Steel stockholders and fabrication shops cut solid bar, tube and sections to length all day, square and at an angle. They need a floor-standing horizontal band saw that one person can load, clamp and start, and that then cuts and stops by itself. Six-metre bars arrive on the shop's own roller tracks, from the front or the back. The saw works indoors among coolant, chips and forklifts. It must satisfy ISO 16093 and IEC 60204-1 and run on 230 V three-phase, 60 Hz. It must also take the blades that these shops already stock.

| Need | Target or limit |
|---|---|
| Yearly volume | 300 |
| Round bar, square cut | 270 mm or more |
| Square bar at 45° | 250 mm or more |
| Cutting angle | any from 0 to 45° |
| Vise opening | 450 mm or more |
| Clamping force | 8 kN or more |
| Stock weight on the bed | 10 kN |
| Bed height, to match the tracks | 700 ±10 mm |
| Blade, given | 27 x 0.95 x 3960 mm, tensioned to 175 MPa |
| Hand force to tension it | 150 N or less |
| Blade speed | at least 35 to 100 m/min, adjustable |
| Coolant | 35 litres or more |
| Motors, total rating | 3 kW or less |
| Duty | single shift, cuts up to 30 minutes with pauses |
| Length of bay, machine set for a square cut, in every position | 3.2 m or less |
| Mass | 850 kg or less |
| Works cost | $9,000 or less |

---

**What the blade asks for**

The blade is given, so I start there. Tensioned to 175 MPa in both runs, it pulls the idler wheel with 2 x 27 x 0.95 x 175 = 9 kN. Every part round the idler has to carry that.

The wheels set the room for the bar. On 434 mm wheels the axes stand 1297 mm apart, and the guard under the return run clears the bed by about 320 mm. With 300 mm wheels that guard would drop by about 100 mm, to 220, and a 270 mm bar would not pass.

The blade must stand upright in the cut. If the loop stood vertical, the blade would have to twist 90° in the 131 mm between the drive wheel and the right end of the cutting run. If the loop lay flat there would be no twist, but the return run would lie in the path of the bar. I lean the loop back 40° from vertical, which leaves 50° of twist. Edge stretch grows with the square of the twist, so the upright loop would have 3.2 times as much.

**Turning the saw, not the bar**

A six-metre bar turned through 45° sweeps 4.2 m sideways, more than the bay. So the bar stays put and the bow swings. It hinges on a cast-iron bracket that turns on a 20 mm steel track about an upright pin under the fixed jaw's face. Two screws stop it at 0 and 45°, and a hand lever locks it. A powered swing would add cost for a move made a few times a day. The pin stands 130 mm behind the blade, so the length stop must be set again for each angle. I accept that.

**Clamping, lifting and feeding**

At 35 bar, 8 kN needs a 54 mm piston. A 50 mm cylinder gives 6.9 kN, so I take 63 mm, which gives 10.9 kN. Shop air at 6 bar would give 1.9 kN from the same bore. The same hydraulic pack lifts the bow. I estimate the bow at 320 kg and 1340 N m about its hinge; the cylinder pushes 202 mm from the hinge, so it needs 6.6 kN and a second 63 mm bore is enough.

The bow feeds by its own weight, with oil metered out through a needle valve. Its full weight would press about 2.6 kN on the middle of a 270 mm bar. A spring round the cylinder, 12 mm wire and 89 mm mean diameter, is squeezed from 305 to 164 mm. That gives about 4.7 kN, or 950 N m, and carries some 70 % of the bow. The teeth then see about 0.75 kN.

A power pack standing beside the machine would add 0.46 m to its 2.89 m and overrun the bay, and the bar needs the space in front and behind. So pack, pump and tank go inside the stand, and the electrical box on its back wall.

**Drive and tension**

A 3 kW motor, with 0.37 kW for the pack and 0.09 kW for the coolant pump, would break the 3 kW limit. I use 2.2 kW at 1720 rpm. An inverter would leave half the power at half speed; a variable belt keeps it all. Both pulleys range from 75 to 150 mm, and a 42:1 worm gear follows. At equal pulleys the blade runs at 1720 / 42 x 1.366 = 56 m/min, so the range is 28 to 112.

The idler rides on a steel slide between two cast-iron gibs, drawn by an M16 screw. With a friction of 0.2 the screw takes 18 N m at 9 kN. A handwheel of 100 mm radius would need 180 N; a 160 mm crank needs about 115. Disc springs behind the screw take up thermal growth, and its flange comes flush with a sleeve at the right tension.

**Frame and making**

For the stand I compare 12 mm cast walls with 4 mm sheet. Over 2.1 m² of wall, iron weighs 182 kg and sheet 66. The extra 116 kg would take the saw past 850 kg. So the stand is laser-cut, bent and welded S235, with a 6 mm deck and a rib under the bed's right leg. The tank runs along the whole front, 1412 x 266 mm, and holds 40 litres at 106 mm depth. Two slotted baskets in the deck catch chips and lift out for cleaning.

The bow could be one casting, but that needs a pattern and a moulding box 2 m long for 300 pieces a year. I weld it: 12 mm housing plates, a 120 x 60 x 6 beam, a 100 x 100 x 6 spine and a 20 mm cheek down to the hinge. Welding pulls the hinge barrel, so its bearing seats are bored after its ears are on.

Sand-cast iron goes where the shape is thick, ribbed or slides: bed, jaws, bracket, wheels, gear case and guide arms. These need draft and 3 mm of machining stock. One pattern serves both jaws. Covers and guards are bent sheet, mostly 2 mm. Shafts, axles and sleeves are turned; the worm and hinge shaft are case-hardened and ground. Motor, pulleys, cylinders, valves, bearings, switches and the throated bronze worm wheel are bought.

Each blade guide has two side bearings, one behind the blade, and carbide pads. The left guide slides on a 100 x 20 mm rail to stand close to the work. An open wheel cover cuts the blade motor through a keyed switch.

The blade guard hangs from the left guide and reaches 490 mm to its left. Held there alone, it would bend for good at about 35 N on its end, and someone who leaned on it could touch the running blade. So a notched 12 mm plate in the left housing stands 2 to 4 mm behind the guard's lip and catches the far end. I take 250 N for a person's push. The longest span is 720 mm, with the guard's extension drawn out. A push where the extension leaves the guard then gives 250 x 243 x 477 / 720 = 40 N m. With a section modulus of 370 mm³ that is 109 MPa in the extension, whose 2 mm sheet yields at 140 or more. I expect the guard to give about 5 mm; the blade runs 17 mm behind it.

**Putting it together**

The stand is welded and painted, then gets its pump and electrics. Track and bracket follow, shimmed level, then bed, jaws, power pack and roller. The lift cylinder is pinned in with its spring. The bow is built complete on the bench, lowered in, and held by the hinge shaft and the upper cylinder pin. Length stop, console, hoses and wiring come last.

**Check against the brief**

- Round bar: met; 300 mm passes.
- Square bar at 45°: met; 285 mm clears with the left guide right out. Stock 320 mm high and 285 wide would touch that guide.
- Angle: met, 0 to 45°.
- Vise opening: met, 500 mm.
- Clamping: missed by estimate; of 10.9 kN before seal friction about 6 reaches a 270 mm bar. The cylinder pushes 80 mm below the bed's top and the bar 135 mm above it, so the jaw tilts and rubs with 2 x 0.15 x (10.9 x 80 + 6 x 135) / 100 = 5 kN. It needs a longer base or more than 35 bar.
- 10 kN on the bed: to be tested with a proof load.
- Bed height: met, 700 mm.
- Blade: the length is met, with 17 mm of slack for fitting and 15 mm of take-up. Holding 175 MPa is to be tested: friction under the three M8 screws of the idler's axle, in class 8.8 about 3 x 18 kN x 0.15 = 8.1 kN, falls short of the blade's 9 kN. The axle can slip 0.5 mm until the screws bear in their 9 mm holes, where they carry about 3 x 36.6 mm² x 0.58 x 640 MPa = 41 kN in shear; the blade must then be tightened again. Class 10.9 would hold 3 x 25 kN x 0.15 = 11 kN and must be specified.
- Tensioning force: to be tested; 115 N calculated for the screw alone, and friction on the slide may bring it close to 150 N. Above that, the crank must be longer.
- Speed: met, 28 to 112 m/min.
- Coolant: met, 40 litres.
- Motors: met, 2.66 kW.
- Duty: to be tested. The plain gear case is meant for cuts with pauses, not hours at full power; its heating in 30 minutes is still to be worked out.
- Bay: not sure; 2.89 m with the covers shut and the bow partly raised, but 3.196 m with the right cover open and the bow fully raised. Welding tolerances can use up those 4 mm, so the cover must open less far.
- Mass: to be weighed; I estimate 760 kg.
- Volume: suits laser work, welding and sand casting without press tools.
- Standards: to be tested on the first machine, the blade guard with a push of 250 N, which it carries by the sum above. The main switch already fails: it sits 0.37 m up, IEC 60204-1 asks for 0.6 to 1.9 m, and it must move.
- Works cost: not costed; the parts must be priced before release. Sheet work, the welded bow, the shared jaw pattern and the hand-set angle serve it.
- Coolant and forklifts: not shown; the electrical box needs a spray test, the console's arm a guard post.

Some weak spots stay. The length stop is held by a knob and turns under about 25 N at its finger; it needs a keyed rod. The blade guard is caught at its far end only while that end, or the extension's, lies in the left housing. For bars narrower than about 180 mm the extension must therefore be drawn out, and the manual says so; left in, it leaves part of the blade bare, and 35 N bends the guard again. To cure this, the extension must be made to draw itself out as the guide moves. With the guide close to the housing a hard push can also leave the guard's tab bent, but by no more than the gap of 2 to 4 mm. With 500 N sideways on each guide I estimate that the blade moves 0.9 and 0.6 mm. One of the bow's natural frequencies, estimated at 28 to 30 Hz, lies on the motor's 29 Hz, so motor and pulleys are ordered balanced to G 2.5 and on the first machine vibration is measured in steady running over the whole range of blade speeds, as the worm pulley too passes 29 Hz. If the bow shakes, it must be stiffened.

design.py (build123d, millimetres) builds the pieces and their assembly, and ends with product, the parts list, where each made piece names the folder of its shop programs. Its other words: bodies: what moves as one, the first standing still; joins: how the copies of a body hold; joints: a tree, each at 0 in the pose drawn; stops: copies that meet at the end of a range; loops: pins that close a linkage; couples: gears, screws, belts and cables; followers: pushed along until they touch; springs: their two ends; cables: drawn only; order: each copy with the way it comes from, and how far; show: about six seconds of the product at work; carries: the load of its use; yearly: how many are made in a year; spec: the ratings, loads, sizes and flows of such a product. Part 1 of 5:

FILE: design.py
"""Semi-automatic mitering horizontal band saw, 12 x 20 in, with a hydraulic vise."""
from math import acos, atan2, cos, degrees, hypot, pi, radians, sin, sqrt, tan

from build123d import *


LEFT, RIGHT, FRONT, BACK, DOWN, UP = (-1, 0, 0), (1, 0, 0), (0, -1, 0), (0, 1, 0), (0, 0, -1), (0, 0, 1)
CUT = Mode.SUBTRACT
PITCH = {3: 0.5, 4: 0.7, 5: 0.8, 6: 1, 8: 1.25, 9.73: 0.907, 10: 1.5, 12: 1.75, 16: 2, 20: 2.5}  # 9.73 is G1/8
CORE = {3: 2.5, 4: 3.3, 5: 4.2, 6: 5, 8: 6.8, 9.73: 8.8, 10: 8.5, 12: 10.2, 16: 14, 20: 17.5}  # tap drills
STOCK = 3  # machining stock on castings
TIGHT = 0.02  # by which a bearing's seat is smaller than its ring
LID_SEAT = 80.02  # H7: the gear lid slides over the standing ring of its bearing 6208
CLINCH_HOLE = 6.4  # for self-clinching nuts M5


def seats(way, *points):
    """Places for screws or shafts whose heads look along way."""
    return [Plane(point, z_dir=way).location for point in points]


def polar(radius, angle, centre=(0, 0)):
    return centre[0] + radius * cos(radians(angle)), centre[1] + radius * sin(radians(angle))


# Stand: x from its left wall, y from its front wall
STAND_L, STAND_W, STAND_H, WALL = 1420, 670, 505, 4
FOOT_L, FOOT_H = 120, 50
DECK_Z, DECK_T, DECK_STEP = 450, 6, (670, 200)  # the walls end at the deck round the front left corner
FLOOR_Z = FOOT_H + WALL
TANK_W = 270  # coolant tank along the front, 40 litres
BULKHEADS, RIB_X, CABLE_WAY, CABLE_WAY_D = (440, 1150), 880, seats(RIGHT, (0, 470, 280))[0], 200
PAN_Y, PAN_H = 190, 31
PAN_RIM = [(WALL, 214), (363, 214), (363, PAN_Y), (465, PAN_Y), (465, WALL / 2), (DECK_STEP[0], WALL / 2)]  # from wall to wall
BASKETS, BASKET_L, BASKET_W, BASKET_H = [Pos(x, 88, DECK_Z) for x in (905, 1272)], 240, 120, 80  # over the tank
PANEL_Y, PANEL_Z, STAR_PITCH = (18, 200), (202, 448), (34, 36)
PUMP_AT = (75, 108, 222)
DRAIN = seats(LEFT, (0, 177, 77))[0]
GLASS_AT = (1325, 0, 150)
SHELF_X, SHELF_Z, SHELF_SLOPE = (675, 1210), 245, 12
LUG_Y, LUG_Z = (52, STAND_W - 52), 52
PACK_AT = (800, 470, FLOOR_Z)
BOX_X, BOX_Y, BOX_Z = (1170, 1405), (STAND_W, 830), (190, 440)  # electrical box
CONDUIT, RISER = (1290, 222), Pos(985, 540, STAND_H + 5)  # where cables leave the box and the deck
CONDUIT_HOLE, COOLANT_HOLE = seats(BACK, (CONDUIT[0], STAND_W - WALL, CONDUIT[1]))[0], Pos(880, 244, DECK_Z - DECK_T)
PUMP_CABLE_HOLE = seats(BACK, (560, TANK_W, 390))[0]  # faces the hatch, through which its grommet goes in after painting
ISOLATOR, CORD_GLAND, EARTH_SCREW = seats(RIGHT, (BOX_X[1], 790, 370), (BOX_X[1], 790, 230), (BOX_X[1], 790, 295))
PANEL_SCREWS = seats(LEFT, *[(-2, y, z) for y in (30, 188) for z in (212, 437)])
PUMP_SHELF_SCREWS = seats(LEFT, (0, 68, 193), (0, 148, 193))
PUMP_SCREWS = seats(UP, *[(PUMP_AT[0] + 40, PUMP_AT[1] + y, PUMP_AT[2] + 6) for y in (-45, 45)])
SHELF_SCREWS = seats(FRONT, (895, -3, 483), (990, -3, 483))
GLASS_SCREWS = seats(FRONT, *[(GLASS_AT[0], -16, GLASS_AT[2] + z) for z in (-52, 52)])
HATCH_SCREWS = seats(BACK, *[(x, STAND_W + 2, z) for x in (505, 1115) for z in (80, 410)])
PACK_SCREWS = seats(UP, *[(PACK_AT[0] + x, PACK_AT[1] + y, FLOOR_Z + 6) for x in (-215, 215) for y in (-100, 100)])
DOOR_Y, BOX_LIP = BOX_Y[1] + 2, 16  # the door lies on a foam gasket, 3 thick and squeezed to 2
DOOR_SCREWS = seats(BACK, *[(x, DOOR_Y + 2, z) for x in (BOX_X[0] + 16, BOX_X[1] - 16) for z in (240, 400)])
DOOR_EARTH = seats(BACK, (1320, DOOR_Y + 2, 235))[0]
GEAR_SCREWS = seats(BACK, *[(CONDUIT[0], STAND_W + 5, z) for z in (265, 416)])
CLAMP_SCREWS = seats(FRONT, (955, 234, 505), (955, 234, 545))
SHIPPING_BOLT = seats(FRONT, (445, 194, 518))

# Console on its bent arm
ARM_D, ARM_WALL, ARM_R, ARM_REACH, ARM_TURN = 33.7, 3.2, 70, 512, 34
ARM_AT, ARM_TOP, ARM_LOW, CONSOLE_Z, SOCKET_D = (-55, 360), 395, 150, 770, 50
ARM = Pos(*ARM_AT) * Rot(0, 0, ARM_TURN)
CONSOLE = ARM * Pos(-ARM_REACH, 0, CONSOLE_Z)
CONSOLE_X, CONSOLE_Y, CONSOLE_H, CONSOLE_SLOPE = (-185, 150), (-38, 150), 108, 9
DESK = Pos(0, CONSOLE_Y[0], CONSOLE_H) * Rot(CONSOLE_SLOPE, 0, 0)  # the face that carries the controls
ROWS = (44, 100, 156)
BUTTONS = [DESK * Pos(x, ROWS[row]) for x, row in ((-70, 1), (0, 1), (-70, 2), (0, 2))]
STOP_BUTTON, EMERGENCY_STOP, LAMP = DESK * Pos(-135, ROWS[0]), DESK * Pos(-78, ROWS[0]), DESK * Pos(-135, ROWS[1])
SELECTORS = [DESK * Pos(x, ROWS[0]) for x in (0, 80)]
FEED_VALVE, GAUGE = DESK * Pos(-148, 150, -2) * Rot(0, 0, 180), DESK * Pos(118, ROWS[1])
VISE_VALVE = DESK * Pos(62, (ROWS[1] + ROWS[2]) / 2, -2)  # its hose ends lie midway between two rows of buttons
WIRED = [STOP_BUTTON, LAMP, EMERGENCY_STOP, *BUTTONS, *SELECTORS]
CONTROLS, VALVES, PORT_D = [*WIRED, GAUGE], [FEED_VALVE, VISE_VALVE], 13.157  # G1/4
VALVE_W, VALVE_H, VALVE_HOLE = 44, 65, 35  # each cartridge passes clear through the desk and seals on its line body
BODY_SCREWS = seats(UP, (-16, 16, 2), (16, -16, 2))  # hold a line body under the desk
VALVE_SCREWS = [valve * screw for valve in VALVES for screw in BODY_SCREWS]
PORT_Y = (-11.5, 11.5)  # two ports in the side and two below, so that each hose reaches the floor in one easy bend
PORTS = seats(LEFT, *[(-VALVE_W / 2, y, 10 - VALVE_H) for y in PORT_Y]) + seats(DOWN, *[(PORT_Y[1], y, -VALVE_H) for y in PORT_Y])
HOSE_END, HOSE_R = 45, 36  # a straight crimped G1/4 end, up to 17 across, passes below the buttons; the hose bends behind it
TERMINALS = Pos(-110, 40, 3)
TERMINAL_SCREWS = seats(UP, (-56, 0, 3), (56, 0, 3))
ARM_PLATE_SCREWS = seats(LEFT, *[(-5, y, z) for y in (300, 470, 552) for z in (303, 377)])
ARM_SCREW = seats(BACK, (ARM_AT[0], ARM_AT[1] + SOCKET_D / 2, 296))  # right through the arm, which does not swivel
FLANGE_SCREWS = seats(DOWN, *[(*polar(30, a), -5) for a in (20, 160, 200, 340)])
CONSOLE_SCREWS = seats(DOWN, *[(x, y, 0) for x in (-150, 115) for y in (CONSOLE_Y[0] + 14, CONSOLE_Y[1] - 14)])
HANDLE_SPAN, HOSE_HOLES, HOSE_HOLE_D = 140, [(-50, 90), (-16, 60), (66, 96)], 38  # a crimped G1/4 hose end passes
CONSOLE_HANDLE = Plane((CONSOLE_X[0], 62, 58), x_dir=BACK, z_dir=LEFT).location

# Bed and vise
BED_Z, BED_X, BED_Y, BED_W, SKIRT_Z = 700, (150, 1155), 395, 170, 575
TABLE_X, TABLE_Y, TABLE_Z = (615, 1040), 150, 694  # the teeth run out above the table at any angle
WAY_Z, SLOT_W, SLOT_END, UNDERCUT_W, UNDERCUT_H, T_CUTTER = 678, 56, 1075, 86, 8, 54  # T-slot for the carriage
BLADE_Y, JAW_X = 260, 1050
JAW_W, JAW_H, JAW_L, JAW_BASE, JAW_BOLTS, HEEL_CORNER = 180, 195, 105, 31, (56, 86), 25
JAW_GAP, JAW_OPENING = 5, 500
CARRIAGE_X, CARRIAGE_Z, VISE_Z = (905, 1040), 665, 620
VISE_BARREL = (-100, 480)
LEG_SCREWS = seats(DOWN, *[(x, BED_Y + y, DECK_Z - DECK_T) for x in (497, 925) for y in (-62, 62)])
SADDLE_X = (200, 380)
SADDLE_SCREWS = seats(UP, *[(x, BED_Y + y, BED_Z - 9) for x in SADDLE_X for y in (-36.5, 36.5)])
JAWS = Pos(JAW_X, BED_Y, BED_Z), Pos(JAW_X - JAW_GAP, BED_Y, BED_Z + 0.1) * Rot(0, 0, 180)
FIXED_JAW_SCREWS, MOVING_JAW_SCREWS = [[jaw * Pos(x, 0, JAW_BASE) for x in JAW_BOLTS] for jaw in JAWS]
FENCE_X, FENCE_Y, FENCE_Z, POST_X = (JAW_X + 1, JAW_X + 11), (650, 875), (688, 878), (JAW_X + 11, JAW_X + 23)
FENCE_SCREWS = seats(LEFT, *[(FENCE_X[0], 850, z) for z in (723, 817)])
ROLLER_X, ROLLER_Y, ROLLER_D = (JAW_X - 293, JAW_X + 7), 640, 60  # the roller reaches the jaw's line
ROLLER = Plane((ROLLER_X[0] + 8, ROLLER_Y, BED_Z - ROLLER_D / 2), z_dir=RIGHT).location
ROLLER_LEAN, ROLLER_WEB_T = 130, 4  # the stand's right leg leans over the swivel bracket and its cables; a web braces it
ROLLER_L = ROLLER_X[1] - ROLLER_X[0] - 16
ROLLER_SCREWS = [ROLLER * Pos(0, 0, -8) * Rot(180, 0, 0), ROLLER * Pos(0, 0, ROLLER_L + 8)]

# Length stop
STOP_X, STOP_Z, STOP_ROD_Y, STOP_ARM_Y, FINGER_AT = 1105, 602, (-605, 160), -235, (965, 690)
STOP_RANGE, FINGER_SLOT = (STOP_ARM_Y + 100 - TABLE_Y, 400), (-30, 120)
STOP_KNOB = seats(RIGHT, (STOP_X + 30, STOP_ARM_Y - 10, STOP_Z))
STOP_SET_SCREW = seats(UP, (STOP_X, STOP_ROD_Y[1] - 12.5, STOP_Z + 20))

# Swivel: x and y from its axis, which stands under the fixed jaw; the bow's left end swings to the front
SWIVEL_Y = 390
SWIVEL = Pos(JAW_X, SWIVEL_Y)
MITRE, POINTER, TRACK_Z, TRACK_R, BRACKET_Z, HUB_Z = 45, -80, 510, 225, 545, 565
LOCK_R, LOCK_ANGLE, LOCK_Z, LOCK_SLOT = 190, -25, 543, 14
LOCK_ARC = (LOCK_ANGLE - MITRE - 2, MITRE + 4)  # start and sweep of the slot; it runs on past both stop screws
LOBE_R, LOBE, SHIM = 295, (-12, 66), 1  # the track reaches out under the raised bow; shims level it to the bed
MITRE_STOPS = [Rot(0, 0, turn) * seats((*way, 0), (*at, 528))[0]  # where the screws' tips meet the bracket's sides
               for turn, at, way in ((0, (330, -135.7), (0, -1)), (MITRE, (123.5, 157.1), (-138, 145)))]
HINGE_X, HINGE_Z, HINGE_D, LIFT = 1430, 612, 24.97, 41
EAR_Y, EAR_T = (262, 530), 30
RAM_X, RAM_Y, RAM_Z, EYE_W = 1228, 490, (572, 855), 30
CLEVIS_T, RAM_D, EYE_L = 20, 75, 42  # each eye lies between two lugs
RAM_TUBE, RAM_THREAD = 72, (-48, -90)  # the ring nut's bore of 72.8 passes over the tube to the raised thread
CLEVIS_Y = (RAM_Y - EYE_W / 2 - CLEVIS_T, RAM_Y + EYE_W / 2)
# A spring round the cylinder carries 70 % of the bow and so limits the feed force; a ring nut sets it
SPRING_WIRE, SPRING_D, SPRING_COILS, SPRING_FITTED, SPRING_FREE = 12, 101, 9, 164, 305
SPRING_Z = RAM_Z[0] + EYE_L + 8
BOW_EARS_Y = (330, 430)  # back faces of the bow's two ears
REST_Z, CHEEK_X, CHEEK_Y = 570, 1266, (300, 436, 598)  # front, back beside the cylinder, back above it
TRACK_PADS = [polar(130, -90), polar(250, 5), polar(250, 57)]
TRACK_SCREWS = seats(UP, *[(*at, TRACK_Z) for at in TRACK_PADS])
OIL_HOLES = [(*polar(r, a), BRACKET_Z) for r, a in ((85, -20), (270, 0), (115, 42))]  # for the track
CLIP_D, CLIP_W, CLIP_WALL, CLIP_LEG = 28, 12, 2.8, 23  # two P-clips keep the bow's cables and hoses on top of the bracket
CLIPS = [Pos(x, 546, BRACKET_Z + CLIP_D / 2 + CLIP_WALL) for x in (1180, 1290)]
CLIP_SCREW = Pos(0, -CLIP_LEG, 2 - CLIP_D / 2 - CLIP_WALL)
CLIP_SCREWS = [clip * CLIP_SCREW for clip in CLIPS]
LOCK = Pos(*polar(LOCK_R, LOCK_ANGLE), LOCK_Z + 2.5) * Rot(0, 0, -115)
REST_SCREW = Pos(CHEEK_X + 10, 322, REST_Z - 10)
CAM_Y, CAM_R, CAM_RISE, CAM_RANGE = 490, 40, 3.5, LIFT - 5  # the cam is set to the height at which the rise ends
CAM = Plane((HINGE_X, CAM_Y, HINGE_Z), x_dir=RIGHT, z_dir=FRONT).location
CAM_GROOVE_D, CAM_GROOVE_W = 57, 2.15  # a circlip DIN 471 on each side keeps the cam over its switch
CAM_GROOVES = [CAM_Y - EAR_Y[0] + z for z in (-20.2 - CAM_GROOVE_W, 0.2)]  # where they start along the barrel
CAM_PIN_ANGLE = -34  # a pin in the barrel runs in a notch of the cam
CAM_PIN = Rot(0, 0, CAM_PIN_ANGLE) * seats(RIGHT, (33, 0, 10))[0]
CAM_KNOB = Rot(0, 0, 60) * seats(RIGHT, (CAM_R + 6, 0, 10))[0]
SWITCHES = [Pos(CHEEK_X + 10, 385, BRACKET_Z), Pos(HINGE_X, CAM_Y - 10, BRACKET_Z)]
SWITCH_SCREWS = [switch * Pos(0, y, 8) for switch in SWITCHES for y in (-24, 24)]
STRIKER = seats(DOWN, (CHEEK_X + 10, SWITCHES[0].position.Y, REST_Z + 7.3))[0]  # is set to trip the lower switch as the cut ends
STRIKER_SEAT = REST_Z + 18
HINGE = Plane((HINGE_X, EAR_Y[0], HINGE_Z), z_dir=BACK).location
HINGE_L = EAR_Y[1] + EAR_T - EAR_Y[0]
BARREL_Z = (EAR_T + 3.1, HINGE_L - EAR_T - 3.1)
NEEDLE_D, NEEDLE_L = 32, 20  # needle bearings HK2520; their seats are bored in line once the ears are welded on the barrel
RAM_PINS = seats(BACK, *[(RAM_X, CLEVIS_Y[1] + CLEVIS_T, z) for z in RAM_Z])
RAM_GRIP = EYE_W + 2 * CLEVIS_T
RAM_TURNED = polar(hypot(RAM_X - HINGE_X, RAM_Z[1] - HINGE_Z),
                   degrees(atan2(RAM_Z[1] - HINGE_Z, RAM_X - HINGE_X)) - LIFT, (HINGE_X, HINGE_Z))
RAM_SWING = LIFT - degrees(atan2(RAM_TURNED[0] - RAM_X, RAM_TURNED[1] - RAM_Z[0]))
RAM_STROKE = hypot(RAM_TURNED[0] - RAM_X, RAM_TURNED[1] - RAM_Z[0]) - (RAM_Z[1] - RAM_Z[0])

# Bow: in the frame LEAN, x runs along it, y up the covers' slope and z out of their faces
LEAN_ANGLE = 40
LEAN = Pos(0, 200, 712) * Rot(90 - LEAN_ANGLE, 0, 0)
HAND = {"left": 1, "right": -1}
COVER_X = {"left": (345, -190), "right": (1265, 1800)}  # inner and outer edge
COVER_H, COVER_R, COVER_T = 646, 110, 2
PLATE_Z = (-87, -75)
BEAM_X, BEAM_H, BEAM_D, BEAM_WALL = (-60, 1670), 120, 60, 6
BEAM_Y = COVER_H - BEAM_H
SHIELD_X, SHIELD_Y, SHIELD_Z, RETURN_Y = 1162, 140, -20, 461
SHIELD_KNEE, SHIELD_ANGLE = 350, 33  # from here the housing follows the wheel, and clears 320 high stock at 45 degrees
BLADE_WAY = 31  # with the covers open the blade comes out through this gap under the hood's sides
SPINE_X, SPINE_Y, SPINE_D, SPINE_WALL = 1370, 407, 100, 6  # a square tube ties the beam to the cheek and the gearbox
MOTOR_RIB_X, MOTOR_RIB_Y, MOTOR_RIB_H, MOTOR_RIB_T = 1780, 558, 65, 6  # from the spine out to the motor; the plate then rings at 49 Hz
HOSE_WAY = Pos(1060, 503, -65)  # the coolant hose passes outside the blade's loop
KNOB_Z, SIDE_KNOB_Y = -28, 125
KNOB_X = {"left": (-20, 283), "right": (1470, 1670)}
KNOBS = {side: seats(FRONT, *[(x, 0, KNOB_Z) for x in KNOB_X[side]]) + seats(way, (COVER_X[side][1], SIDE_KNOB_Y, KNOB_Z))
         for side, way in (("left", LEFT), ("right", RIGHT))}
HANDLES = {"left": Pos(82, 115), "right": Pos(1590, 115)}
COVER_HINGE_L, COVER_SWING = 400, 120
COVER_HINGES = {"left": Pos(BEAM_X[0], COVER_H + 6, -1), "right": Pos(BEAM_X[1] - COVER_HINGE_L, COVER_H + 6, -1)}
LEAF_SCREWS = seats(BACK, *[(x, -4, -34) for x in (40, COVER_HINGE_L / 2, COVER_HINGE_L - 40)])
COVER_SCREWS = [leaf * screw for leaf in COVER_HINGES.values() for screw in LEAF_SCREWS]
STAY_FOOT, STAY_LUG, STAY_RISE, STAY_T, STAY_INSET = 162, 512, 15, 12, 23  # gas springs hold the covers open
STAY_FEET = {side: Pos(COVER_X[side][1] + way * STAY_INSET, STAY_FOOT, PLATE_Z[1]) for side, way in HAND.items()}
STAY_LUGS = {side: Pos(foot.position.X, STAY_LUG, -COVER_T) * Rot(180, 0, 0) for side, foot in STAY_FEET.items()}
STAY_SCREWS = seats(DOWN, (0, -14, -12), (0, 14, -12))
STAY_SHUT = hypot(STAY_LUG - STAY_FOOT, -COVER_T - PLATE_Z[1] - 2 * STAY_RISE)
STAY_OPEN, STAY_STROKE = 585, 250
SHIELD_SCREWS = seats(LEFT, *[(SHIELD_X, y, PLATE_Z[1] + STAY_RISE) for y in (SHIELD_Y + 15, SHIELD_KNEE - 20)])
INTERLOCKS = [Pos(COVER_X[side][1] + way * 62, 95, PLATE_Z[1]) for side, way in HAND.items()]  # an open cover stops the blade
INTERLOCK_SCREWS = seats(UP, (0, -24, 8), (0, 24, 8))
BRUSH_RIVETS = seats(UP, (1305, 24, 2), (1340, 24, 2))
HOOD_X, HOOD_Y, HOOD_Z, RIDGE_Y, RIDGE_Z, FRAME_W = (346, 1263), 200, 1198, (345, 390), 1236, 26
HOOD_SCREWS = seats(BACK, *[(x, COVER_H + 2, -42) for x in (450, 805, 1160)])
TEE_SCREW = seats(UP, (815, 410, RIDGE_Z))

# Blade 27 x 0.95 x 3960 on wheels of 434
BLADE_W, BLADE_T, BLADE_L, TOOTH = 27, 0.95, 3960, 8.5
WHEEL_D, RIM_FACES, HUB_FACES = 434, (-56, -26), (-66, -22)
BLADE_R = (WHEEL_D + BLADE_T) / 2
BLADE_Z = 710.5
BLADE_AT = (LEAN.inverse() * Pos(0, BLADE_Y, BLADE_Z)).position  # middle of the cutting run
SHOULDER_Z = round(BLADE_AT.Z + BLADE_W / 2 + 0.1, 1)
WHEEL_Y = BLADE_AT.Y + BLADE_R
IDLER_X = 100
DRIVE_X = IDLER_X + round((BLADE_L - 2 * pi * BLADE_R) / 2)
UPRIGHT_X = (350, 1238)  # the guides hold the blade upright between these
IDLER, DRIVE = Pos(IDLER_X, WHEEL_Y), Pos(DRIVE_X, WHEEL_Y)

# Blade tension: x and y from the idler's axis
SLIDE_X, SLIDE_W, SLIDE_Z, SLACK = (-130, 70), 130, -112, 17
TAKE_UP, SENSOR_R = 15, 122  # spare travel for a long blade; circle of the wheel's holes
SENSOR = Pos(0, SENSOR_R, PLATE_Z[1])
GIB_Z, SPINDLE_Z, THRUST_X = -125, -152, -200
SPINDLE = Plane((THRUST_X, 0, SPINDLE_Z), x_dir=BACK, z_dir=RIGHT).location * Rot(0, 0, 120)
STACK_L, GAUGE_L = 30, 48  # the disc springs at 9000 N; the screw's flange is then flush with the gauge sleeve
COLLAR_Z = 23  # 3 behind the thrust block, so that the springs relax by their whole 2.4
CRANK_Z, CRANK_PIN_Z, CRANK_R = (-150, -120), -130, 160  # the crank turns outside the cover's end
GIB_SCREWS = seats(DOWN, *[(x, SLIDE_W / 2 + 16, GIB_Z) for x in (-90, 0, 90)])
GIBS = [Pos(-25, 0) * Rot(0, 0, a) for a in (0, 180)]
NUT_SCREWS = seats(DOWN, *[(SLIDE_X[0] + 35, y, SLIDE_Z - 60) for y in (-25, 25)])
ADJUSTERS = seats(DOWN, *[(*polar(38, a), SLIDE_Z - 15) for a in (0, 120, 240)])

# Worm gear 42 : 1, x and y from the drive wheel's axis
MODULE, TEETH, WORM_D, GEAR_W, WORM_Z, BACKLASH = 3, 42, 40, 30, -145, 0.3
LEAD, HELIX, WORM_Y, WORM_L, JOURNAL_D, PULLEY_SEAT_D = 9.45, 4.3, -83.2, 60, 25.02, 23.97
GEAR_R, THROAT_R, THROAT_W = MODULE * TEETH / 2 / cos(radians(HELIX)), WORM_D / 2 + MODULE, 20  # the wheel's pitch circle and its throat
CASE_X, CASE_Y, CASE_Z, NECK_END = 92, (-132, 94), -188, 190
WORM = Plane((0, WORM_Y, WORM_Z), x_dir=BACK, z_dir=RIGHT).location

TAPER_W, SHIM_T, WORM_SEATS = 16.25, 0.5, (3 - CASE_X, 176)  # outer faces of the two bearings 30205
CASE_SCREWS = seats(UP, *[(x, y, PLATE_Z[1]) for x in (-78, 78) for y in (-119, 78)])
LID_SCREWS = seats(DOWN, *[(x, y, CASE_Z - 25) for x in (-83, 0, 83) for y in (-120, 82)])
LID_DOWELS = seats(DOWN, (-83, 20, CASE_Z - 25), (83, 20, CASE_Z - 25))
BREATHER, OIL_DRAIN = seats(DOWN, (-45, 48, CASE_Z - 25), (45, -95, CASE_Z - 25))  # the breather rises with the bow
CAP_BOLTS = [polar(37, a) for a in (45, 135, 225, 315)]
CAP_SCREWS = seats(DOWN, *[(*at, -CASE_X - 10) for at in CAP_BOLTS])
NECK_SCREWS = seats(UP, *[(*at, CASE_X + 10) for at in CAP_BOLTS])
WHEEL_KEY, GEAR_KEY, PULLEY_KEY = (10, 8, 40), (12, 8, 50), (8, 7, 40)  # DIN 6885: width, height, length

GEAR_KEY_Z, KEY_PAIR = (CASE_Z + WORM_Z + GEAR_W / 2) / 2, [Rot(0, 0, a) for a in (0, 180)]  # two keys share 450 N m

# Motor and variable speed belt drive
PULLEY_X, PULLEY_D, BELT_W = 1675, 112, 28  # at middle speed; both pulleys range from 75 to 150
PULLEY_KEY_Z = PULLEY_X - DRIVE_X - 4
PULLEY_SCREW = seats(LEFT, (-30, 0, 0))[0]  # at the bottom of the groove
MOTOR_X, MOTOR_Y, MOTOR_H, MOTOR_L = 1710, 405, 100, 345  # IEC 100L
MOTOR_Z = PLATE_Z[0] - 12 - MOTOR_H
MOTOR = Plane((MOTOR_X, MOTOR_Y, MOTOR_Z), x_dir=BACK, z_dir=LEFT).location
MOTOR_SCREWS = seats(BACK, *[(x, 13 - MOTOR_H, z) for x in (-80, 80) for z in (-63, -203)])
STEM_FLAT = 9  # the speed control's stem bears on the shutter with a flat
MOTOR_PLATE_SCREWS = seats(DOWN, *[(x, MOTOR_Y + y, PLATE_Z[0] - 12) for x in (1730, 1775) for y in (-115, 115)])
BOW_EARTH = seats(DOWN, (1845, MOTOR_Y - 120, PLATE_Z[0] - 13))[0]  # the bow has its own earth wire past the hinges
BELT_TO = (MOTOR_Y - WHEEL_Y - WORM_Y, MOTOR_Z - WORM_Z)
BELT_GUARD_X = (1592, 1706)
BELT_GUARD = [(80, PLATE_Z[0] - 1), (80, -200), (130, -240), (440, -295), (497, -250), (497, PLATE_Z[0] - 1)]
SHUTTER_SCREWS = seats(DOWN, *[(BELT_GUARD_X[0] - 20, y, PLATE_Z[0] - 3) for y in (235, 345)])
BELT_GUARD_SCREWS = seats(DOWN, (1620, 64, PLATE_Z[0] - 2), (1620, 513, PLATE_Z[0] - 2))

# Rail and guides: x from a guide's shank
RAIL_X, RAIL_Y, RAIL_Z = (349, 1256), (265, 285), (1037, 1137)
RAIL_POSTS, RAIL_SHIM = (360, 1245), 0.5  # shims behind the rail set the blade upright
GUIDE_X = {"left": 630, "right": 1190}
GUIDE_SPAN, GUIDE_FRONT, GUIDE_Z, LEVER_Z = (-35, 60), 230, (762, 1155), 1024
GUIDE_RANGE = (-245, GUIDE_X["right"] - GUIDE_X["left"] - 2 * GUIDE_SPAN[1])
HEAD_Z, HEAD_L, HEAD_W, HEAD_STEP, HEAD_CORNER = (727, 760), 90, 60, (-13, 10.5), 10
HEADS = {"left": Pos(GUIDE_X["left"], BLADE_Y), "right": Pos(GUIDE_X["right"], BLADE_Y) * Rot(0, 0, 180)}
ROLLER_AXES = [Plane(at, x_dir=RIGHT, z_dir=way).location for at, way in (
    ((24, -15.5, HEAD_Z[0] - 15), DOWN), ((24, 15.5, HEAD_Z[0] - 15), DOWN), ((-30, -4.5, BLADE_Z + BLADE_W / 2 + 15), FRONT))]
GUIDE_ROLLERS, THROW = [head * roller for head in HEADS.values() for roller in ROLLER_AXES], Pos(0.8, 0)  # eccentrics set them to the blade
TAP_AT, TAB_X, TAB_Z = (36, 0, HEAD_Z[1]), (-4, 9), 750
PAD_X, PAD_Z = (-11, 7), (702, HEAD_Z[0])  # carbide pads hold the blade's whole width above the teeth
PAD_SCREW = seats(DOWN, (0, 19, PAD_Z[0] + 7))[0]
PADS = [Pos(sum(PAD_X) / 2, 0) * Rot(0, 0, a) for a in (0, 180)]
RAIL_SCREWS = seats(FRONT, *[(x, RAIL_Y[0], z) for x in RAIL_POSTS for z in (1062, 1112)])
SCALE_SCREWS = seats(FRONT, *[(x, RAIL_Y[0] - 1, 1087) for x in (400, 955, 1110)])
RAIL_HOLE = seats(FRONT, (807, RAIL_Y[0], 1127))
SCALE_X, SCALE_Z, SCALE_STEP, SCALE_TICKS = (374, 1233), (1057, 1117), 10, 66
CLAMP_PLATE_X, CLAMP_PLATE_W, CLAMP_PLATE_T = 12, 54, 12
CLAMP_PLATE_SCREWS = seats(BACK, *[(x, RAIL_Y[1] + CLAMP_PLATE_T, 1146) for x in (-16, 16)])
SHANK_SCREWS = seats(FRONT, (0, GUIDE_FRONT, 776), (0, GUIDE_FRONT, 821))
GUARD_T, GUARD_TAB, PAD_LIP = 3, (-35, 20), -27  # the lip runs on under the whole tab, shortened to pass the pad
GUARD_SCREWS = seats(FRONT, *[(GUIDE_X["left"] + x, GUIDE_FRONT - GUARD_T, TAB_Z) for x in TAB_X])
# For small stock an extension is drawn out of the guard to the left housing; wave washers hold it
GUARD_L, EXTENSION_L, EXTENSION_TRAVEL, EXTENSION_AT = 490, 390, 250, (18, 123)
GUARD_Y, GUARD_Z = (15, 66), (-8.5, -39)  # middle of its lip and upper edge; middle of its face and the lip's edge
GUARD_END = GUIDE_X["left"] - GUARD_L
EXTENSION_SCREWS = seats(UP, *[(GUARD_END + x, 48, GUARD_Z[0] + GUARD_T / 2) for x in EXTENSION_AT])
BRUSH_ARM_SCREWS = seats(FRONT, *[(GUIDE_X["right"] - x, GUIDE_FRONT - 10, TAB_Z) for x in TAB_X])
BRUSH_D, BRUSH_WEAR = 74, 8
BRUSH = seats(BACK, (1205, GUIDE_FRONT + 40, BLADE_Z - BLADE_W / 2 - BRUSH_D / 2))[0]


# ---------------------------------------------------------------- features
def block(x, y, z, mode=Mode.ADD):
    with Locations((min(x), min(y), min(z))):
        Box(max(x) - min(x), max(y) - min(y), max(z) - min(z), align=Align.MIN, mode=mode)


def rod(d, z0, z1, mode=Mode.ADD):
    with Locations((0, 0, (z0 + z1) / 2)):
        Cylinder(d / 2, abs(z1 - z0), mode=mode)


def holes(places, d, depth, above=0):
    with Locations(*places):
        rod(d, -depth, above, CUT)


def tapped(places, d, depth):
    """Blind threads, drilled three pitches deeper."""
    holes(places, d, depth)
    holes(places, CORE[d], depth + 3 * PITCH[d])


def prism(plane, corners, length, radius=0, taper=0, blend=0):
    with BuildPart() as part:
        with BuildSketch(plane) as outline:
            Polygon(*corners, align=None)
            if radius:
                fillet(outline.vertices(), radius)
        extrude(amount=length, taper=taper)
        if blend:
            fillet(part.faces().sort_by(Axis(plane.origin, plane.z_dir))[-1].edges(), blend)
    return part.part


def box_corners(x, y):
    return [(x[0], y[0]), (x[1], y[0]), (x[1], y[1]), (x[0], y[1])]


def folded(plane, middle, t, length, radius=None):
    """Sheet bent along a middle line, with an inside radius of one thickness unless another is given."""
    with BuildPart() as sheet:
        with BuildLine() as line:
            FilletPolyline(*middle, radius=(radius or t) + t / 2)
        with BuildSketch(plane):
            trace(line.line, line_width=t)
        extrude(amount=length)
    return sheet.part


def turned(start, *steps, bore=0, ends=0.5):
    """A stepped round piece along z: each step is (diameter, z of its end)."""
    with BuildPart() as part:
        for d, end in steps:
            rod(d, start, end)
            start = end
        if ends:
            rims = part.edges().filter_by(GeomType.CIRCLE).group_by(Axis.Z)
            chamfer(rims[0] + rims[-1], ends)
        if bore:
            rod(bore, -2000, 2000, CUT)
    return part.part


def key_seat(key, shaft_d, z):
    """A keyway in a shaft, toward +x, 3 mm less deep than its key is high."""
    with BuildPart() as seat:
        with BuildSketch(Plane.YZ.offset(shaft_d / 2 + 3 - key[1])):
            with Locations((0, z)):
                SlotOverall(key[2], key[0], rotation=90)
        extrude(amount=key[1])
    return seat.part


def hub_keyway(key, bore, z, pair=False):
    block((-pair * (bore / 2 + 3.3), bore / 2 + 3.3), (-key[0] / 2 - 0.03, key[0] / 2 + 0.03), z, CUT)


def front(y):
    """The plane at y, seen from the front; it extrudes toward the viewer."""
    return Plane.XZ.offset(-y)


def leaning(y, z):
    """A point of the bow's slope as y and z of the product."""
    point = (LEAN * Pos(0, y, z)).position
    return point.Y, point.Z


def handle_screws(handle):
    return [handle * Pos(x, 0, 12) for x in (-HANDLE_SPAN / 2, HANDLE_SPAN / 2)]


def stay_pin(side, lug):
    """Where the head of a gas spring's pin lies, on the wheel's side of its lug."""
    return seats((HAND[side], 0, 0), (lug * Pos(HAND[side] * (STAY_T / 2 + 12), 0, STAY_RISE)).position)[0]


def inside(frame, places):
    return [frame * place for place in places]


def behind(screws, grip):
    """Places for the nuts of screws that clamp so much."""
    return [screw * Pos(0, 0, -grip) * Rot(180, 0, 0) for screw in screws]


def copies(places, piece):
    return [place * piece for place in places]


# ---------------------------------------------------------------- stand
def make_stand_shell():
    half = WALL / 2
    with BuildPart() as shell:
        add(folded(Plane.XY, [(half, STAND_W), (half, half), (STAND_L - half, half), (STAND_L - half, STAND_W)], WALL, STAND_H))
        block((FOOT_L, STAND_L - FOOT_L), (0, WALL), (0, FOOT_H), CUT)
        block((0, DECK_STEP[0]), (0, DECK_STEP[1]), (DECK_Z, STAND_H), CUT)
        add(prism(Plane.YZ, box_corners((45, 172), (215, 425)), WALL, 8), mode=CUT)  # pump opening
        add(prism(Plane.YZ, box_corners((295, 410), (160, 238)), WALL, 25), mode=CUT)  # hose opening
        holes(PANEL_SCREWS, 4, 10)
        holes(PUMP_SHELF_SCREWS, 6.6, 10)
        holes(SHELF_SCREWS + ARM_PLATE_SCREWS, 9, 12)
        holes(GLASS_SCREWS, 10.5, 22)
        holes([DRAIN], 14, WALL)
    return shell.part


def make_back_wall():
    with BuildPart() as wall:
        block((WALL, STAND_L - WALL), (STAND_W - WALL, STAND_W), (0, STAND_H))
        block((FOOT_L, STAND_L - FOOT_L), (0, STAND_W), (0, FOOT_H), CUT)
        add(prism(front(STAND_W), box_corners((520, 1100), (FLOOR_Z + 10, 425)), WALL, 15), mode=CUT)
        block((POST_X[0] - 0.2, POST_X[1] + 0.2), (0, STAND_W), (DECK_Z, STAND_H), CUT)
        holes([CONDUIT_HOLE], 42, 0, WALL)
        holes(HATCH_SCREWS + GEAR_SCREWS, 4, 10)
    return wall.part


def make_hatch():
    with BuildPart() as hatch:
        add(prism(front(STAND_W + 2), box_corners((490, 1130), (FOOT_H + 5, 435)), 2, 8))
        with BuildSketch(front(STAND_W + 2)):
            with Locations((810, 300)), GridLocations(0, 20, 1, 6):
                SlotOverall(300, 8)
        extrude(amount=2, mode=CUT)  # air for the pump motor
        holes(HATCH_SCREWS, 4.5, 2)
    return hatch.part


def stand_plan(z, t):
    with BuildPart() as plate:
        block((WALL, STAND_L - WALL), (WALL, STAND_W - WALL), (z - t, z))
        fillet(plate.edges().filter_by(Axis.Z).group_by(Axis.Y)[0], WALL)
    return plate.part


def make_floor():
    with BuildPart() as floor:
        add(stand_plan(FLOOR_Z, WALL))
        holes(PACK_SCREWS, 9, 12)
    return floor.part


def make_tank_wall():
    with BuildPart() as wall:
        block((WALL, STAND_L - WALL), (TANK_W, TANK_W + WALL), (FLOOR_Z, DECK_Z - DECK_T))
        holes([PUMP_CABLE_HOLE], 18, 0, WALL)
    return wall.part


def make_bulkhead():
    with BuildPart() as bulkhead:
        block((0, WALL), (TANK_W + WALL, STAND_W - WALL), (FLOOR_Z, DECK_Z - DECK_T))
        holes([CABLE_WAY], CABLE_WAY_D, 0, WALL)
    return bulkhead.part


def make_deck_rib():  # under the bed's right leg
    with BuildPart() as rib:
        block((RIB_X, RIB_X + 8), (TANK_W + WALL, STAND_W - WALL), (DECK_Z - DECK_T - 60, DECK_Z - DECK_T))
    return rib.part


def make_arm_backing():
    with BuildPart() as backing:
        block((WALL, WALL + 10), (285, 567), (288, 392))
        holes(ARM_PLATE_SCREWS, 8, 20)
    return backing.part


def make_glass_backing():
    x, _, z = GLASS_AT
    with BuildPart() as backing:
        block((x - 15, x + 15), (WALL, WALL + 10), (z - 70, z + 70))
        holes(GLASS_SCREWS, 10, 30)
    return backing.part


def make_riser():  # keeps coolant out of the cables' way through the deck
    with BuildPart() as riser:
        add(turned(DECK_Z - DECK_T - RISER.position.Z, (48.3, 0), bore=41.9, ends=0))
    return riser.part


def make_deck():
    with BuildPart() as deck:
        add(stand_plan(DECK_Z, DECK_T))
        with Locations(*BASKETS):
            Box(BASKET_L + 2, BASKET_W + 2, 2 * DECK_T, mode=CUT)  # the tank is cleaned through these
        holes([COOLANT_HOLE], 18, 0, DECK_T)
        holes([RISER], 48.6, STAND_H)
        holes(LEG_SCREWS, 13.5, DECK_T)
    return deck.part


def make_chip_basket():  # hangs in the deck by its flanges and lifts out
    with BuildPart() as basket:
        for plane, across, along in ((Plane.YZ, BASKET_W, BASKET_L - 6), (Plane.XZ, BASKET_L, BASKET_W - 6)):
            side = [(across / 2 + 12, 0.5), (across / 2 - 0.5, 0.5), (across / 2 - 0.5, -BASKET_H)]
            add(folded(plane.offset(-along / 2), side + [(-u, z) for u, z in side[::-1]], 1, along))
        with Locations((0, 0, -BASKET_H)), GridLocations(6, 50, 36, 2):
            Box(1, 44, 2, mode=CUT)
    return basket.part


def make_pan_rim():
    """Closes the pan where the walls end at the deck; it runs on under the drip cover."""
    with BuildPart() as rim:
        add(folded(Plane.XY.offset(DECK_Z), PAN_RIM, 3, PAN_H - 3))
    return rim.part


def make_drip_cover():
    top = DECK_Z + PAN_H - 1.5
    with BuildPart() as cover:
        add(folded(Plane.YZ.offset(WALL), [(PAN_Y, DECK_Z), (PAN_Y, top), (STAND_W - WALL, top)], 3, 333))
    return cover.part


def make_splash_guard():
    with BuildPart() as guard:
        add(folded(front(305), [(440, DECK_Z + 1.5), (384, DECK_Z + 1.5), (384, 534)], 3, 95))
    return guard.part


def make_shipping_lug():
    """The bow is strapped down to this lug for transport."""
    with BuildPart() as lug:
        add(prism(front(206), [(390, DECK_Z), (470, DECK_Z), (470, 510), (455, 537), (430, 537), (390, 500)], 12))
        holes(SHIPPING_BOLT, 12, 12)
    return lug.part


def make_anchor_lug():
    with BuildPart() as lug:
        add(folded(Plane.YZ, [(-28, 36), (-28, 2), (28, 2), (28, 36)], WALL, 70))
        add(prism(front(35), [(0, 36), (70, 22), (70, 40), (0, 40)], 70), mode=CUT)
        holes(seats(UP, (45, 0, WALL)), 14, WALL)
    return lug.part


def make_pump_panel():
    middle = (sum(PANEL_Y) / 2, sum(PANEL_Z) / 2)
    with BuildPart() as panel:
        add(prism(Plane.YZ, box_corners(PANEL_Y, PANEL_Z), -2, 4))
        with BuildSketch(Plane.YZ):
            with Locations(middle):
                with GridLocations(*STAR_PITCH, 4, 6):
                    Polygon(*[polar(5.5 if k % 2 else 15, 45 * k) for k in range(8)], align=None)
                with GridLocations(*STAR_PITCH, 3, 5):
                    Circle(4)
        extrude(amount=-2, mode=CUT)
        holes(PANEL_SCREWS, 4.5, 2)
    return panel.part


def make_pump_shelf():
    x, y, z = PUMP_AT
    with BuildPart() as shelf:
        add(folded(front(y + 58), [(WALL + 3, z - 42), (WALL + 3, z - 3), (130, z - 3)], 6, 116, 9))
        holes(PUMP_SHELF_SCREWS + PUMP_SCREWS, 6, 12)
        holes(seats(UP, PUMP_AT), 24, 6)
    return shelf.part


def make_drain_socket():
    with BuildPart() as socket:
        add(turned(0, (25, 20), bore=12))
    return socket.part


def make_shelf_bracket():
    rise = 88 * tan(radians(SHELF_SLOPE))
    with BuildPart() as bracket:
        add(folded(Plane.XY.offset(SHELF_Z), [(SHELF_X[0], -88), (SHELF_X[0], -1.5), (SHELF_X[1], -1.5), (SHELF_X[1], -88)], 3, 300))
        gusset = [(0, SHELF_Z), (-22, SHELF_Z), (-88, STAND_H + rise - 8), (-88, STAND_H + rise), (-6, STAND_H + 6 * rise / 88), (-6, STAND_H), (0, STAND_H)]
        add(prism(Plane.YZ, gusset, STAND_L), mode=Mode.INTERSECT)
        block((SHELF_X[0] + 36, SHELF_X[1] - 36), (-3, 0), (SHELF_Z + 38, STAND_H - 40), CUT)
        holes(SHELF_SCREWS, 9, 3)
    return bracket.part


def make_drip_tray():
    """Slopes back into the pan; its underside lies on z = 0 and its open edge on y = 0."""
    with BuildPart() as tray:
        add(folded(front(0), [(471.5, 30), (471.5, 1.5), (1243.5, 1.5), (1243.5, 30)], 3, 86))
        add(folded(Plane.YZ.offset(480), [(0, 1.5), (-94.5, 1.5), (-94.5, 30)], 3, 755))
        block((480, DECK_STEP[0] - 4), (0, 15), (0, 3))  # spout over the pan's rim
    return tray.part


def make_clamp_post():
    with BuildPart() as post:
        block((935, 975), (254, 262), (DECK_Z, 565))
        holes(CLAMP_SCREWS, 6, 30)
    return post.part


# ---------------------------------------------------------------- electrical box
def make_box_shell():
    (x0, x1), (y0, y1) = (BOX_X[0] + 1, BOX_X[1] - 1), (BOX_Y[0] + 1, BOX_Y[1] - 1)
    with BuildPart() as shell:
        add(folded(Plane.XY.offset(BOX_Z[0] + 2), [(x0 + 24, y1), (x0, y1), (x0, y0), (x1, y0), (x1, y1), (x1 - 24, y1)], 2, BOX_Z[1] - BOX_Z[0] - 4))
        holes(DOOR_SCREWS, CLINCH_HOLE, 8)
        holes(GEAR_SCREWS, 4.5, 6)
        holes([CONDUIT_HOLE], 42, 0, WALL + 2)
        holes([ISOLATOR, CORD_GLAND], 22.5, 2)
        holes([EARTH_SCREW], 6.6, 2)
    return shell.part


def make_box_end():  # its lip completes the frame that the gasket lies on
    half, back = (BOX_X[1] - BOX_X[0]) / 2, BOX_Y[1] - 1
    with BuildPart() as end:
        add(prism(Plane.XY, box_corners((-half, half), BOX_Y), 2, 4))
        block((25 - half, half - 25), (back - 5, BOX_Y[1]), (0, 2), CUT)
        add(folded(Plane.YZ.offset(26 - half), [(back - 8, 1), (back, 1), (back, BOX_LIP)], 2, 2 * half - 52))
    return end.part


def make_box_door():
    with BuildPart() as door:
        add(prism(front(DOOR_Y + 2), box_corners(BOX_X, BOX_Z), 2, 3))
        holes(DOOR_SCREWS, 5.5, 2)
        holes([DOOR_EARTH], 6.6, 2)
    return door.part


# ---------------------------------------------------------------- console
def make_arm_plate():
    with BuildPart() as plate:
        add(prism(Plane.YZ, box_corners((285, 567), (288, 392)), -5, 4))
        holes(ARM_PLATE_SCREWS, 9, 5)
    return plate.part


def make_arm_bracket():
    with BuildPart() as bracket:
        with BuildSketch(Plane.XY.offset(308)):
            with Locations((ARM_AT[0] + 10, ARM_AT[1])):
                RectangleRounded(80, SOCKET_D + 10, 7.5)
                RectangleRounded(70, SOCKET_D, 2.5, mode=CUT)
        extrude(amount=80)
    return bracket.part


def make_arm_socket():
    with BuildPart() as socket:
        add(turned(283, (SOCKET_D, ARM_TOP), bore=34, ends=0))
        holes(inside(Pos(*ARM_AT).inverse(), ARM_SCREW), 8, SOCKET_D)
        holes(inside(Pos(*ARM_AT).inverse(), ARM_SCREW), 9, 12)
    return socket.part


def make_console_arm():
    with BuildPart() as arm:
        with BuildLine(Plane.XZ):
            FilletPolyline((0, ARM_TOP), (0, ARM_LOW), (-ARM_REACH, ARM_LOW), (-ARM_REACH, CONSOLE_Z - 8), radius=ARM_R)
        with BuildSketch(Plane.XY.offset(ARM_TOP)):
            Circle(ARM_D / 2)
            Circle(ARM_D / 2 - ARM_WALL, mode=CUT)
        sweep()
        holes(inside(ARM.inverse(), ARM_SCREW), 8.5, SOCKET_D)
    return arm.part


def make_console_flange():
    with BuildPart() as flange:
        add(turned(-42, (44, -5), (76, 0), bore=25))
        rod(34, -42, -8, CUT)
        holes(FLANGE_SCREWS, 6.6, 5)
    return flange.part


def make_console_floor():
    with BuildPart() as floor:
        add(prism(Plane.XY, box_corners(CONSOLE_X, CONSOLE_Y), 3, 3))
        holes(FLANGE_SCREWS, 6.6, 8)
        holes(inside(TERMINALS, TERMINAL_SCREWS), 3, 6)
        holes(CONSOLE_SCREWS, 5.5, 3)
        holes(seats(DOWN, *[(*at, 0) for at in HOSE_HOLES]), HOSE_HOLE_D, 3)
    return floor.part

def console_section(inset):
    y0, y1 = CONSOLE_Y[0] + inset, CONSOLE_Y[1] - inset
    top = [(y, CONSOLE_H + (y - CONSOLE_Y[0]) * tan(radians(CONSOLE_SLOPE)) - inset / cos(radians(CONSOLE_SLOPE))) for y in (y0, y1)]
    return [(y0, 3 + inset), *top, (y1, 3 + inset)]

def make_console_shell():
    section = console_section(1)
    lips = (CONSOLE_Y[0] + 22, 4), (CONSOLE_Y[1] - 22, 4)
    with BuildPart() as shell:
        add(folded(Plane.YZ.offset(CONSOLE_X[0] + 2), [lips[0], *section, lips[1]], 2, CONSOLE_X[1] - CONSOLE_X[0] - 4))
        holes(CONTROLS, 22.5, 3)  # IEC 60947-5-1 panel holes
        holes(VALVES, VALVE_HOLE, 1, 3)
        holes(VALVE_SCREWS, 5.5, 3)
        holes(CONSOLE_SCREWS, CLINCH_HOLE, 6)
    return shell.part


def make_console_end(handle=False):
    with BuildPart() as end:
        add(prism(Plane.YZ.offset(CONSOLE_X[0] if handle else CONSOLE_X[1] - 2), console_section(0), 2, 4))
        if handle:
            holes(handle_screws(CONSOLE_HANDLE), 6.6, 15)
    return end.part


def make_console_handle_end():
    with BuildPart() as end:
        add(make_console_end(handle=True))
    return end.part


# ---------------------------------------------------------------- bed and vise
def heel(x, y0, y1):
    """An end whose corners are cut off, so that the blade and the right guide swing past."""
    return [(x - HEEL_CORNER, y0), (x, y0 + HEEL_CORNER), (x, y1 - HEEL_CORNER), (x - HEEL_CORNER, y1)]


def cast_bed():
    y0, y1, low = BED_Y - BED_W / 2, BED_Y + BED_W / 2, DECK_Z - STOCK
    plan = [(BED_X[0], y0), (TABLE_X[0], y0), (TABLE_X[0], TABLE_Y), (TABLE_X[1], TABLE_Y), (TABLE_X[1], y0), *heel(BED_X[1], y0, y1), (BED_X[0], y1)]
    side = [(0, SKIRT_Z), (260, SKIRT_Z), (440, 520), (468, low), (526, low), (585, SKIRT_Z), (850, SKIRT_Z), (870, low), (975, low),
            (985, SKIRT_Z), (STAND_L, SKIRT_Z), (STAND_L, 800), (0, 800)]
    across = [(0, 630), (TABLE_Y + 10, 630), (235, SKIRT_Z), (y0 - 2, SKIRT_Z), (y0 + 1, low - 1), (STAND_W, low - 1), (STAND_W, 800), (0, 800)]
    with BuildPart() as bed:
        add(prism(Plane.XY.offset(BED_Z + STOCK), plan, low - BED_Z - STOCK, 10, 1))
        add(prism(front(STAND_W), side, STAND_W), mode=Mode.INTERSECT)
        add(prism(Plane.YZ, across, STAND_L), mode=Mode.INTERSECT)
        with BuildSketch(Plane.XY.offset(low)) as hollow:
            Polygon(*box_corners((0, 1127), (y0 + 13, y1 - 13)), align=None)
            with Locations(*[(leg.position.X, leg.position.Y) for leg in LEG_SCREWS]):
                Rectangle(34, 26, mode=CUT)  # bosses for the leg screws
            fillet(hollow.vertices(), 11)
        room = extrude(amount=WAY_Z - STOCK - low, taper=1.5, mode=Mode.PRIVATE)
        add(room.fillet(4, room.edges().group_by(Axis.Z)[-1]), mode=CUT)
        hollow = box_corners((TABLE_X[0] + 18, TABLE_X[1] - 18), (TABLE_Y + 16, y0 - 12))
        add(prism(Plane.XY.offset(SKIRT_Z - 1), hollow, 102, 15, 2, 6), mode=CUT)
        hollow = box_corners((0, SLOT_END - 3), (BED_Y - SLOT_W / 2 + 3, BED_Y + SLOT_W / 2 - 3))
        add(prism(Plane.XY.offset(WAY_Z - 8), hollow, 34, 10, 2), mode=CUT)
    return bed.part


def make_bed():
    with BuildPart() as bed:
        add(cast_bed())
        block((0, STAND_L), (0, STAND_W), (DECK_Z, BED_Z), Mode.INTERSECT)
        add(prism(Plane.XY.offset(WAY_Z - 9), box_corners((0, SLOT_END), (BED_Y - SLOT_W / 2, BED_Y + SLOT_W / 2)), 40, 9), mode=CUT)
        undercut = box_corners((0, SLOT_END), (BED_Y - UNDERCUT_W / 2, BED_Y + UNDERCUT_W / 2))
        add(prism(Plane.XY.offset(WAY_Z), undercut, -UNDERCUT_H, T_CUTTER / 2), mode=CUT)
        block(BED_X, (0, BED_Y - BED_W / 2), (TABLE_Z, BED_Z), CUT)
        tapped(LEG_SCREWS, 12, 34)
        tapped(FIXED_JAW_SCREWS, 16, 59)
        holes(SADDLE_SCREWS, 9, 14)
        holes(SADDLE_SCREWS, 14, 0, 9)
    return bed.part


def cast_jaw():
    foot, span = Plane.XY.offset(-2 * STOCK), (-JAW_W / 2, JAW_W / 2)
    with BuildPart() as jaw:
        add(prism(foot, box_corners((-5.5, 42), span), JAW_H + 2 * STOCK, 4, 1))
        for y, reach in ((-66, 69), (-25, 100), (25, 100), (66, 69)):  # ribs; the inner two carry the screws' pull
            with BuildSketch(foot):
                Polygon(*box_corners((30, reach), (y - 11, y + 11)), align=None)
            with BuildSketch(Plane.XY.offset(JAW_H)):
                Polygon(*box_corners((30, 50), (y - 6, y + 6)), align=None)
            loft()
        fillet([edge for edge in jaw.edges() if edge.length > JAW_H and edge.center().X < 42 and abs(edge.center().Y) < 80], 4)
        add(prism(foot, [(-5.5, span[0]), *heel(JAW_L, *span), (-5.5, span[1])], JAW_BASE + 2 * STOCK, 4, 1))
    return jaw.part


def make_jaw():
    """Both jaws are alike; the blade passes in front of them at any angle."""
    with BuildPart() as jaw:
        add(cast_jaw())
        block((0, JAW_L), (-JAW_W, JAW_W), (0, JAW_H), Mode.INTERSECT)
        holes([Pos(x, 0, JAW_BASE) for x in JAW_BOLTS], 17.5, JAW_BASE)
    return jaw.part


def make_carriage():
    with BuildPart() as carriage:
        block(CARRIAGE_X, (BED_Y - 27.9, BED_Y + 27.9), (WAY_Z - 1, BED_Z + 0.1))
        block(CARRIAGE_X, (BED_Y - 40, BED_Y + 40), (CARRIAGE_Z, WAY_Z - 0.1))
        block((CARRIAGE_X[1] - 30, CARRIAGE_X[1]), (BED_Y - 40, BED_Y + 40), (VISE_Z - 20, WAY_Z - 1))
        holes(MOVING_JAW_SCREWS, 16, 80)
        holes(seats(RIGHT, (CARRIAGE_X[1], BED_Y, VISE_Z)), 21, 30)
    return carriage.part


def make_fence():
    """Lines up long stock behind the fixed jaw."""
    with BuildPart() as fence:
        block(FENCE_X, FENCE_Y, FENCE_Z)
        with Locations(*FENCE_SCREWS):
            CounterSinkHole(5.5, 11.25, 10, 90)
    return fence.part


def make_fence_post():
    outline = [(630, DECK_Z), (760, DECK_Z), (870, 690), (870, 840), (815, 840), (815, 700), (715, STAND_H), (630, STAND_H)]
    with BuildPart() as post:
        add(prism(Plane.YZ.offset(POST_X[0]), outline, POST_X[1] - POST_X[0]))
        holes(FENCE_SCREWS, 10, 25)
    return post.part


def roller_frame():
    x0, x1, top = ROLLER_X[0] + 3, ROLLER_X[1] - 3, FENCE_Z[0] - 2
    return [(x0, top), (x0, DECK_Z + 3), (x1 - ROLLER_LEAN, DECK_Z + 3), (x1, top - 55), (x1, top)]


def make_roller_stand():
    with BuildPart() as stand:
        add(folded(front(ROLLER_Y + 25), roller_frame(), 6, 50, 9))
        holes(ROLLER_SCREWS, 9, 6)
    return stand.part


def make_roller_web():
    with BuildPart() as web:
        with BuildSketch(front(ROLLER_Y + ROLLER_WEB_T / 2)) as outline:
            Polygon(*roller_frame(), align=None)
            offset(amount=-3, kind=Kind.INTERSECTION)
            fillet(outline.vertices(), 9)
        extrude(amount=ROLLER_WEB_T)
        block(ROLLER_X, (0, STAND_W), (BED_Z - ROLLER_D - 4, BED_Z), CUT)
    return web.part


def make_roller():
    with BuildPart() as roller:
        add(turned(0, (ROLLER_D, ROLLER_L), bore=44))
        rod(47 - TIGHT, 0, 14, CUT)  # seats of bearings 6204
        rod(47 - TIGHT, ROLLER_L - 14, ROLLER_L, CUT)
    return roller.part


def make_roller_spindle():
    with BuildPart() as spindle:
        add(turned(-2, (20.01, 14), (25, ROLLER_L - 14), (20.01, ROLLER_L + 2)))
        tapped(inside(ROLLER.inverse(), ROLLER_SCREWS), 8, 24)
    return spindle.part


# ---------------------------------------------------------------- length stop
def make_stop_post():
    with BuildPart() as post:
        with BuildSketch(front(STOP_ROD_Y[1])):
            with BuildLine():
                Polyline((STOP_X + 20, STOP_Z), (STOP_X + 28, DECK_Z), (STOP_X - 28, DECK_Z), (STOP_X - 20, STOP_Z))
                RadiusArc((STOP_X - 20, STOP_Z), (STOP_X + 20, STOP_Z), 20)
            make_face()
        extrude(amount=25)
        holes(seats(BACK, (STOP_X, STOP_ROD_Y[1], STOP_Z)), 20, 25)
        holes(STOP_SET_SCREW, 8, 20)
    return post.part
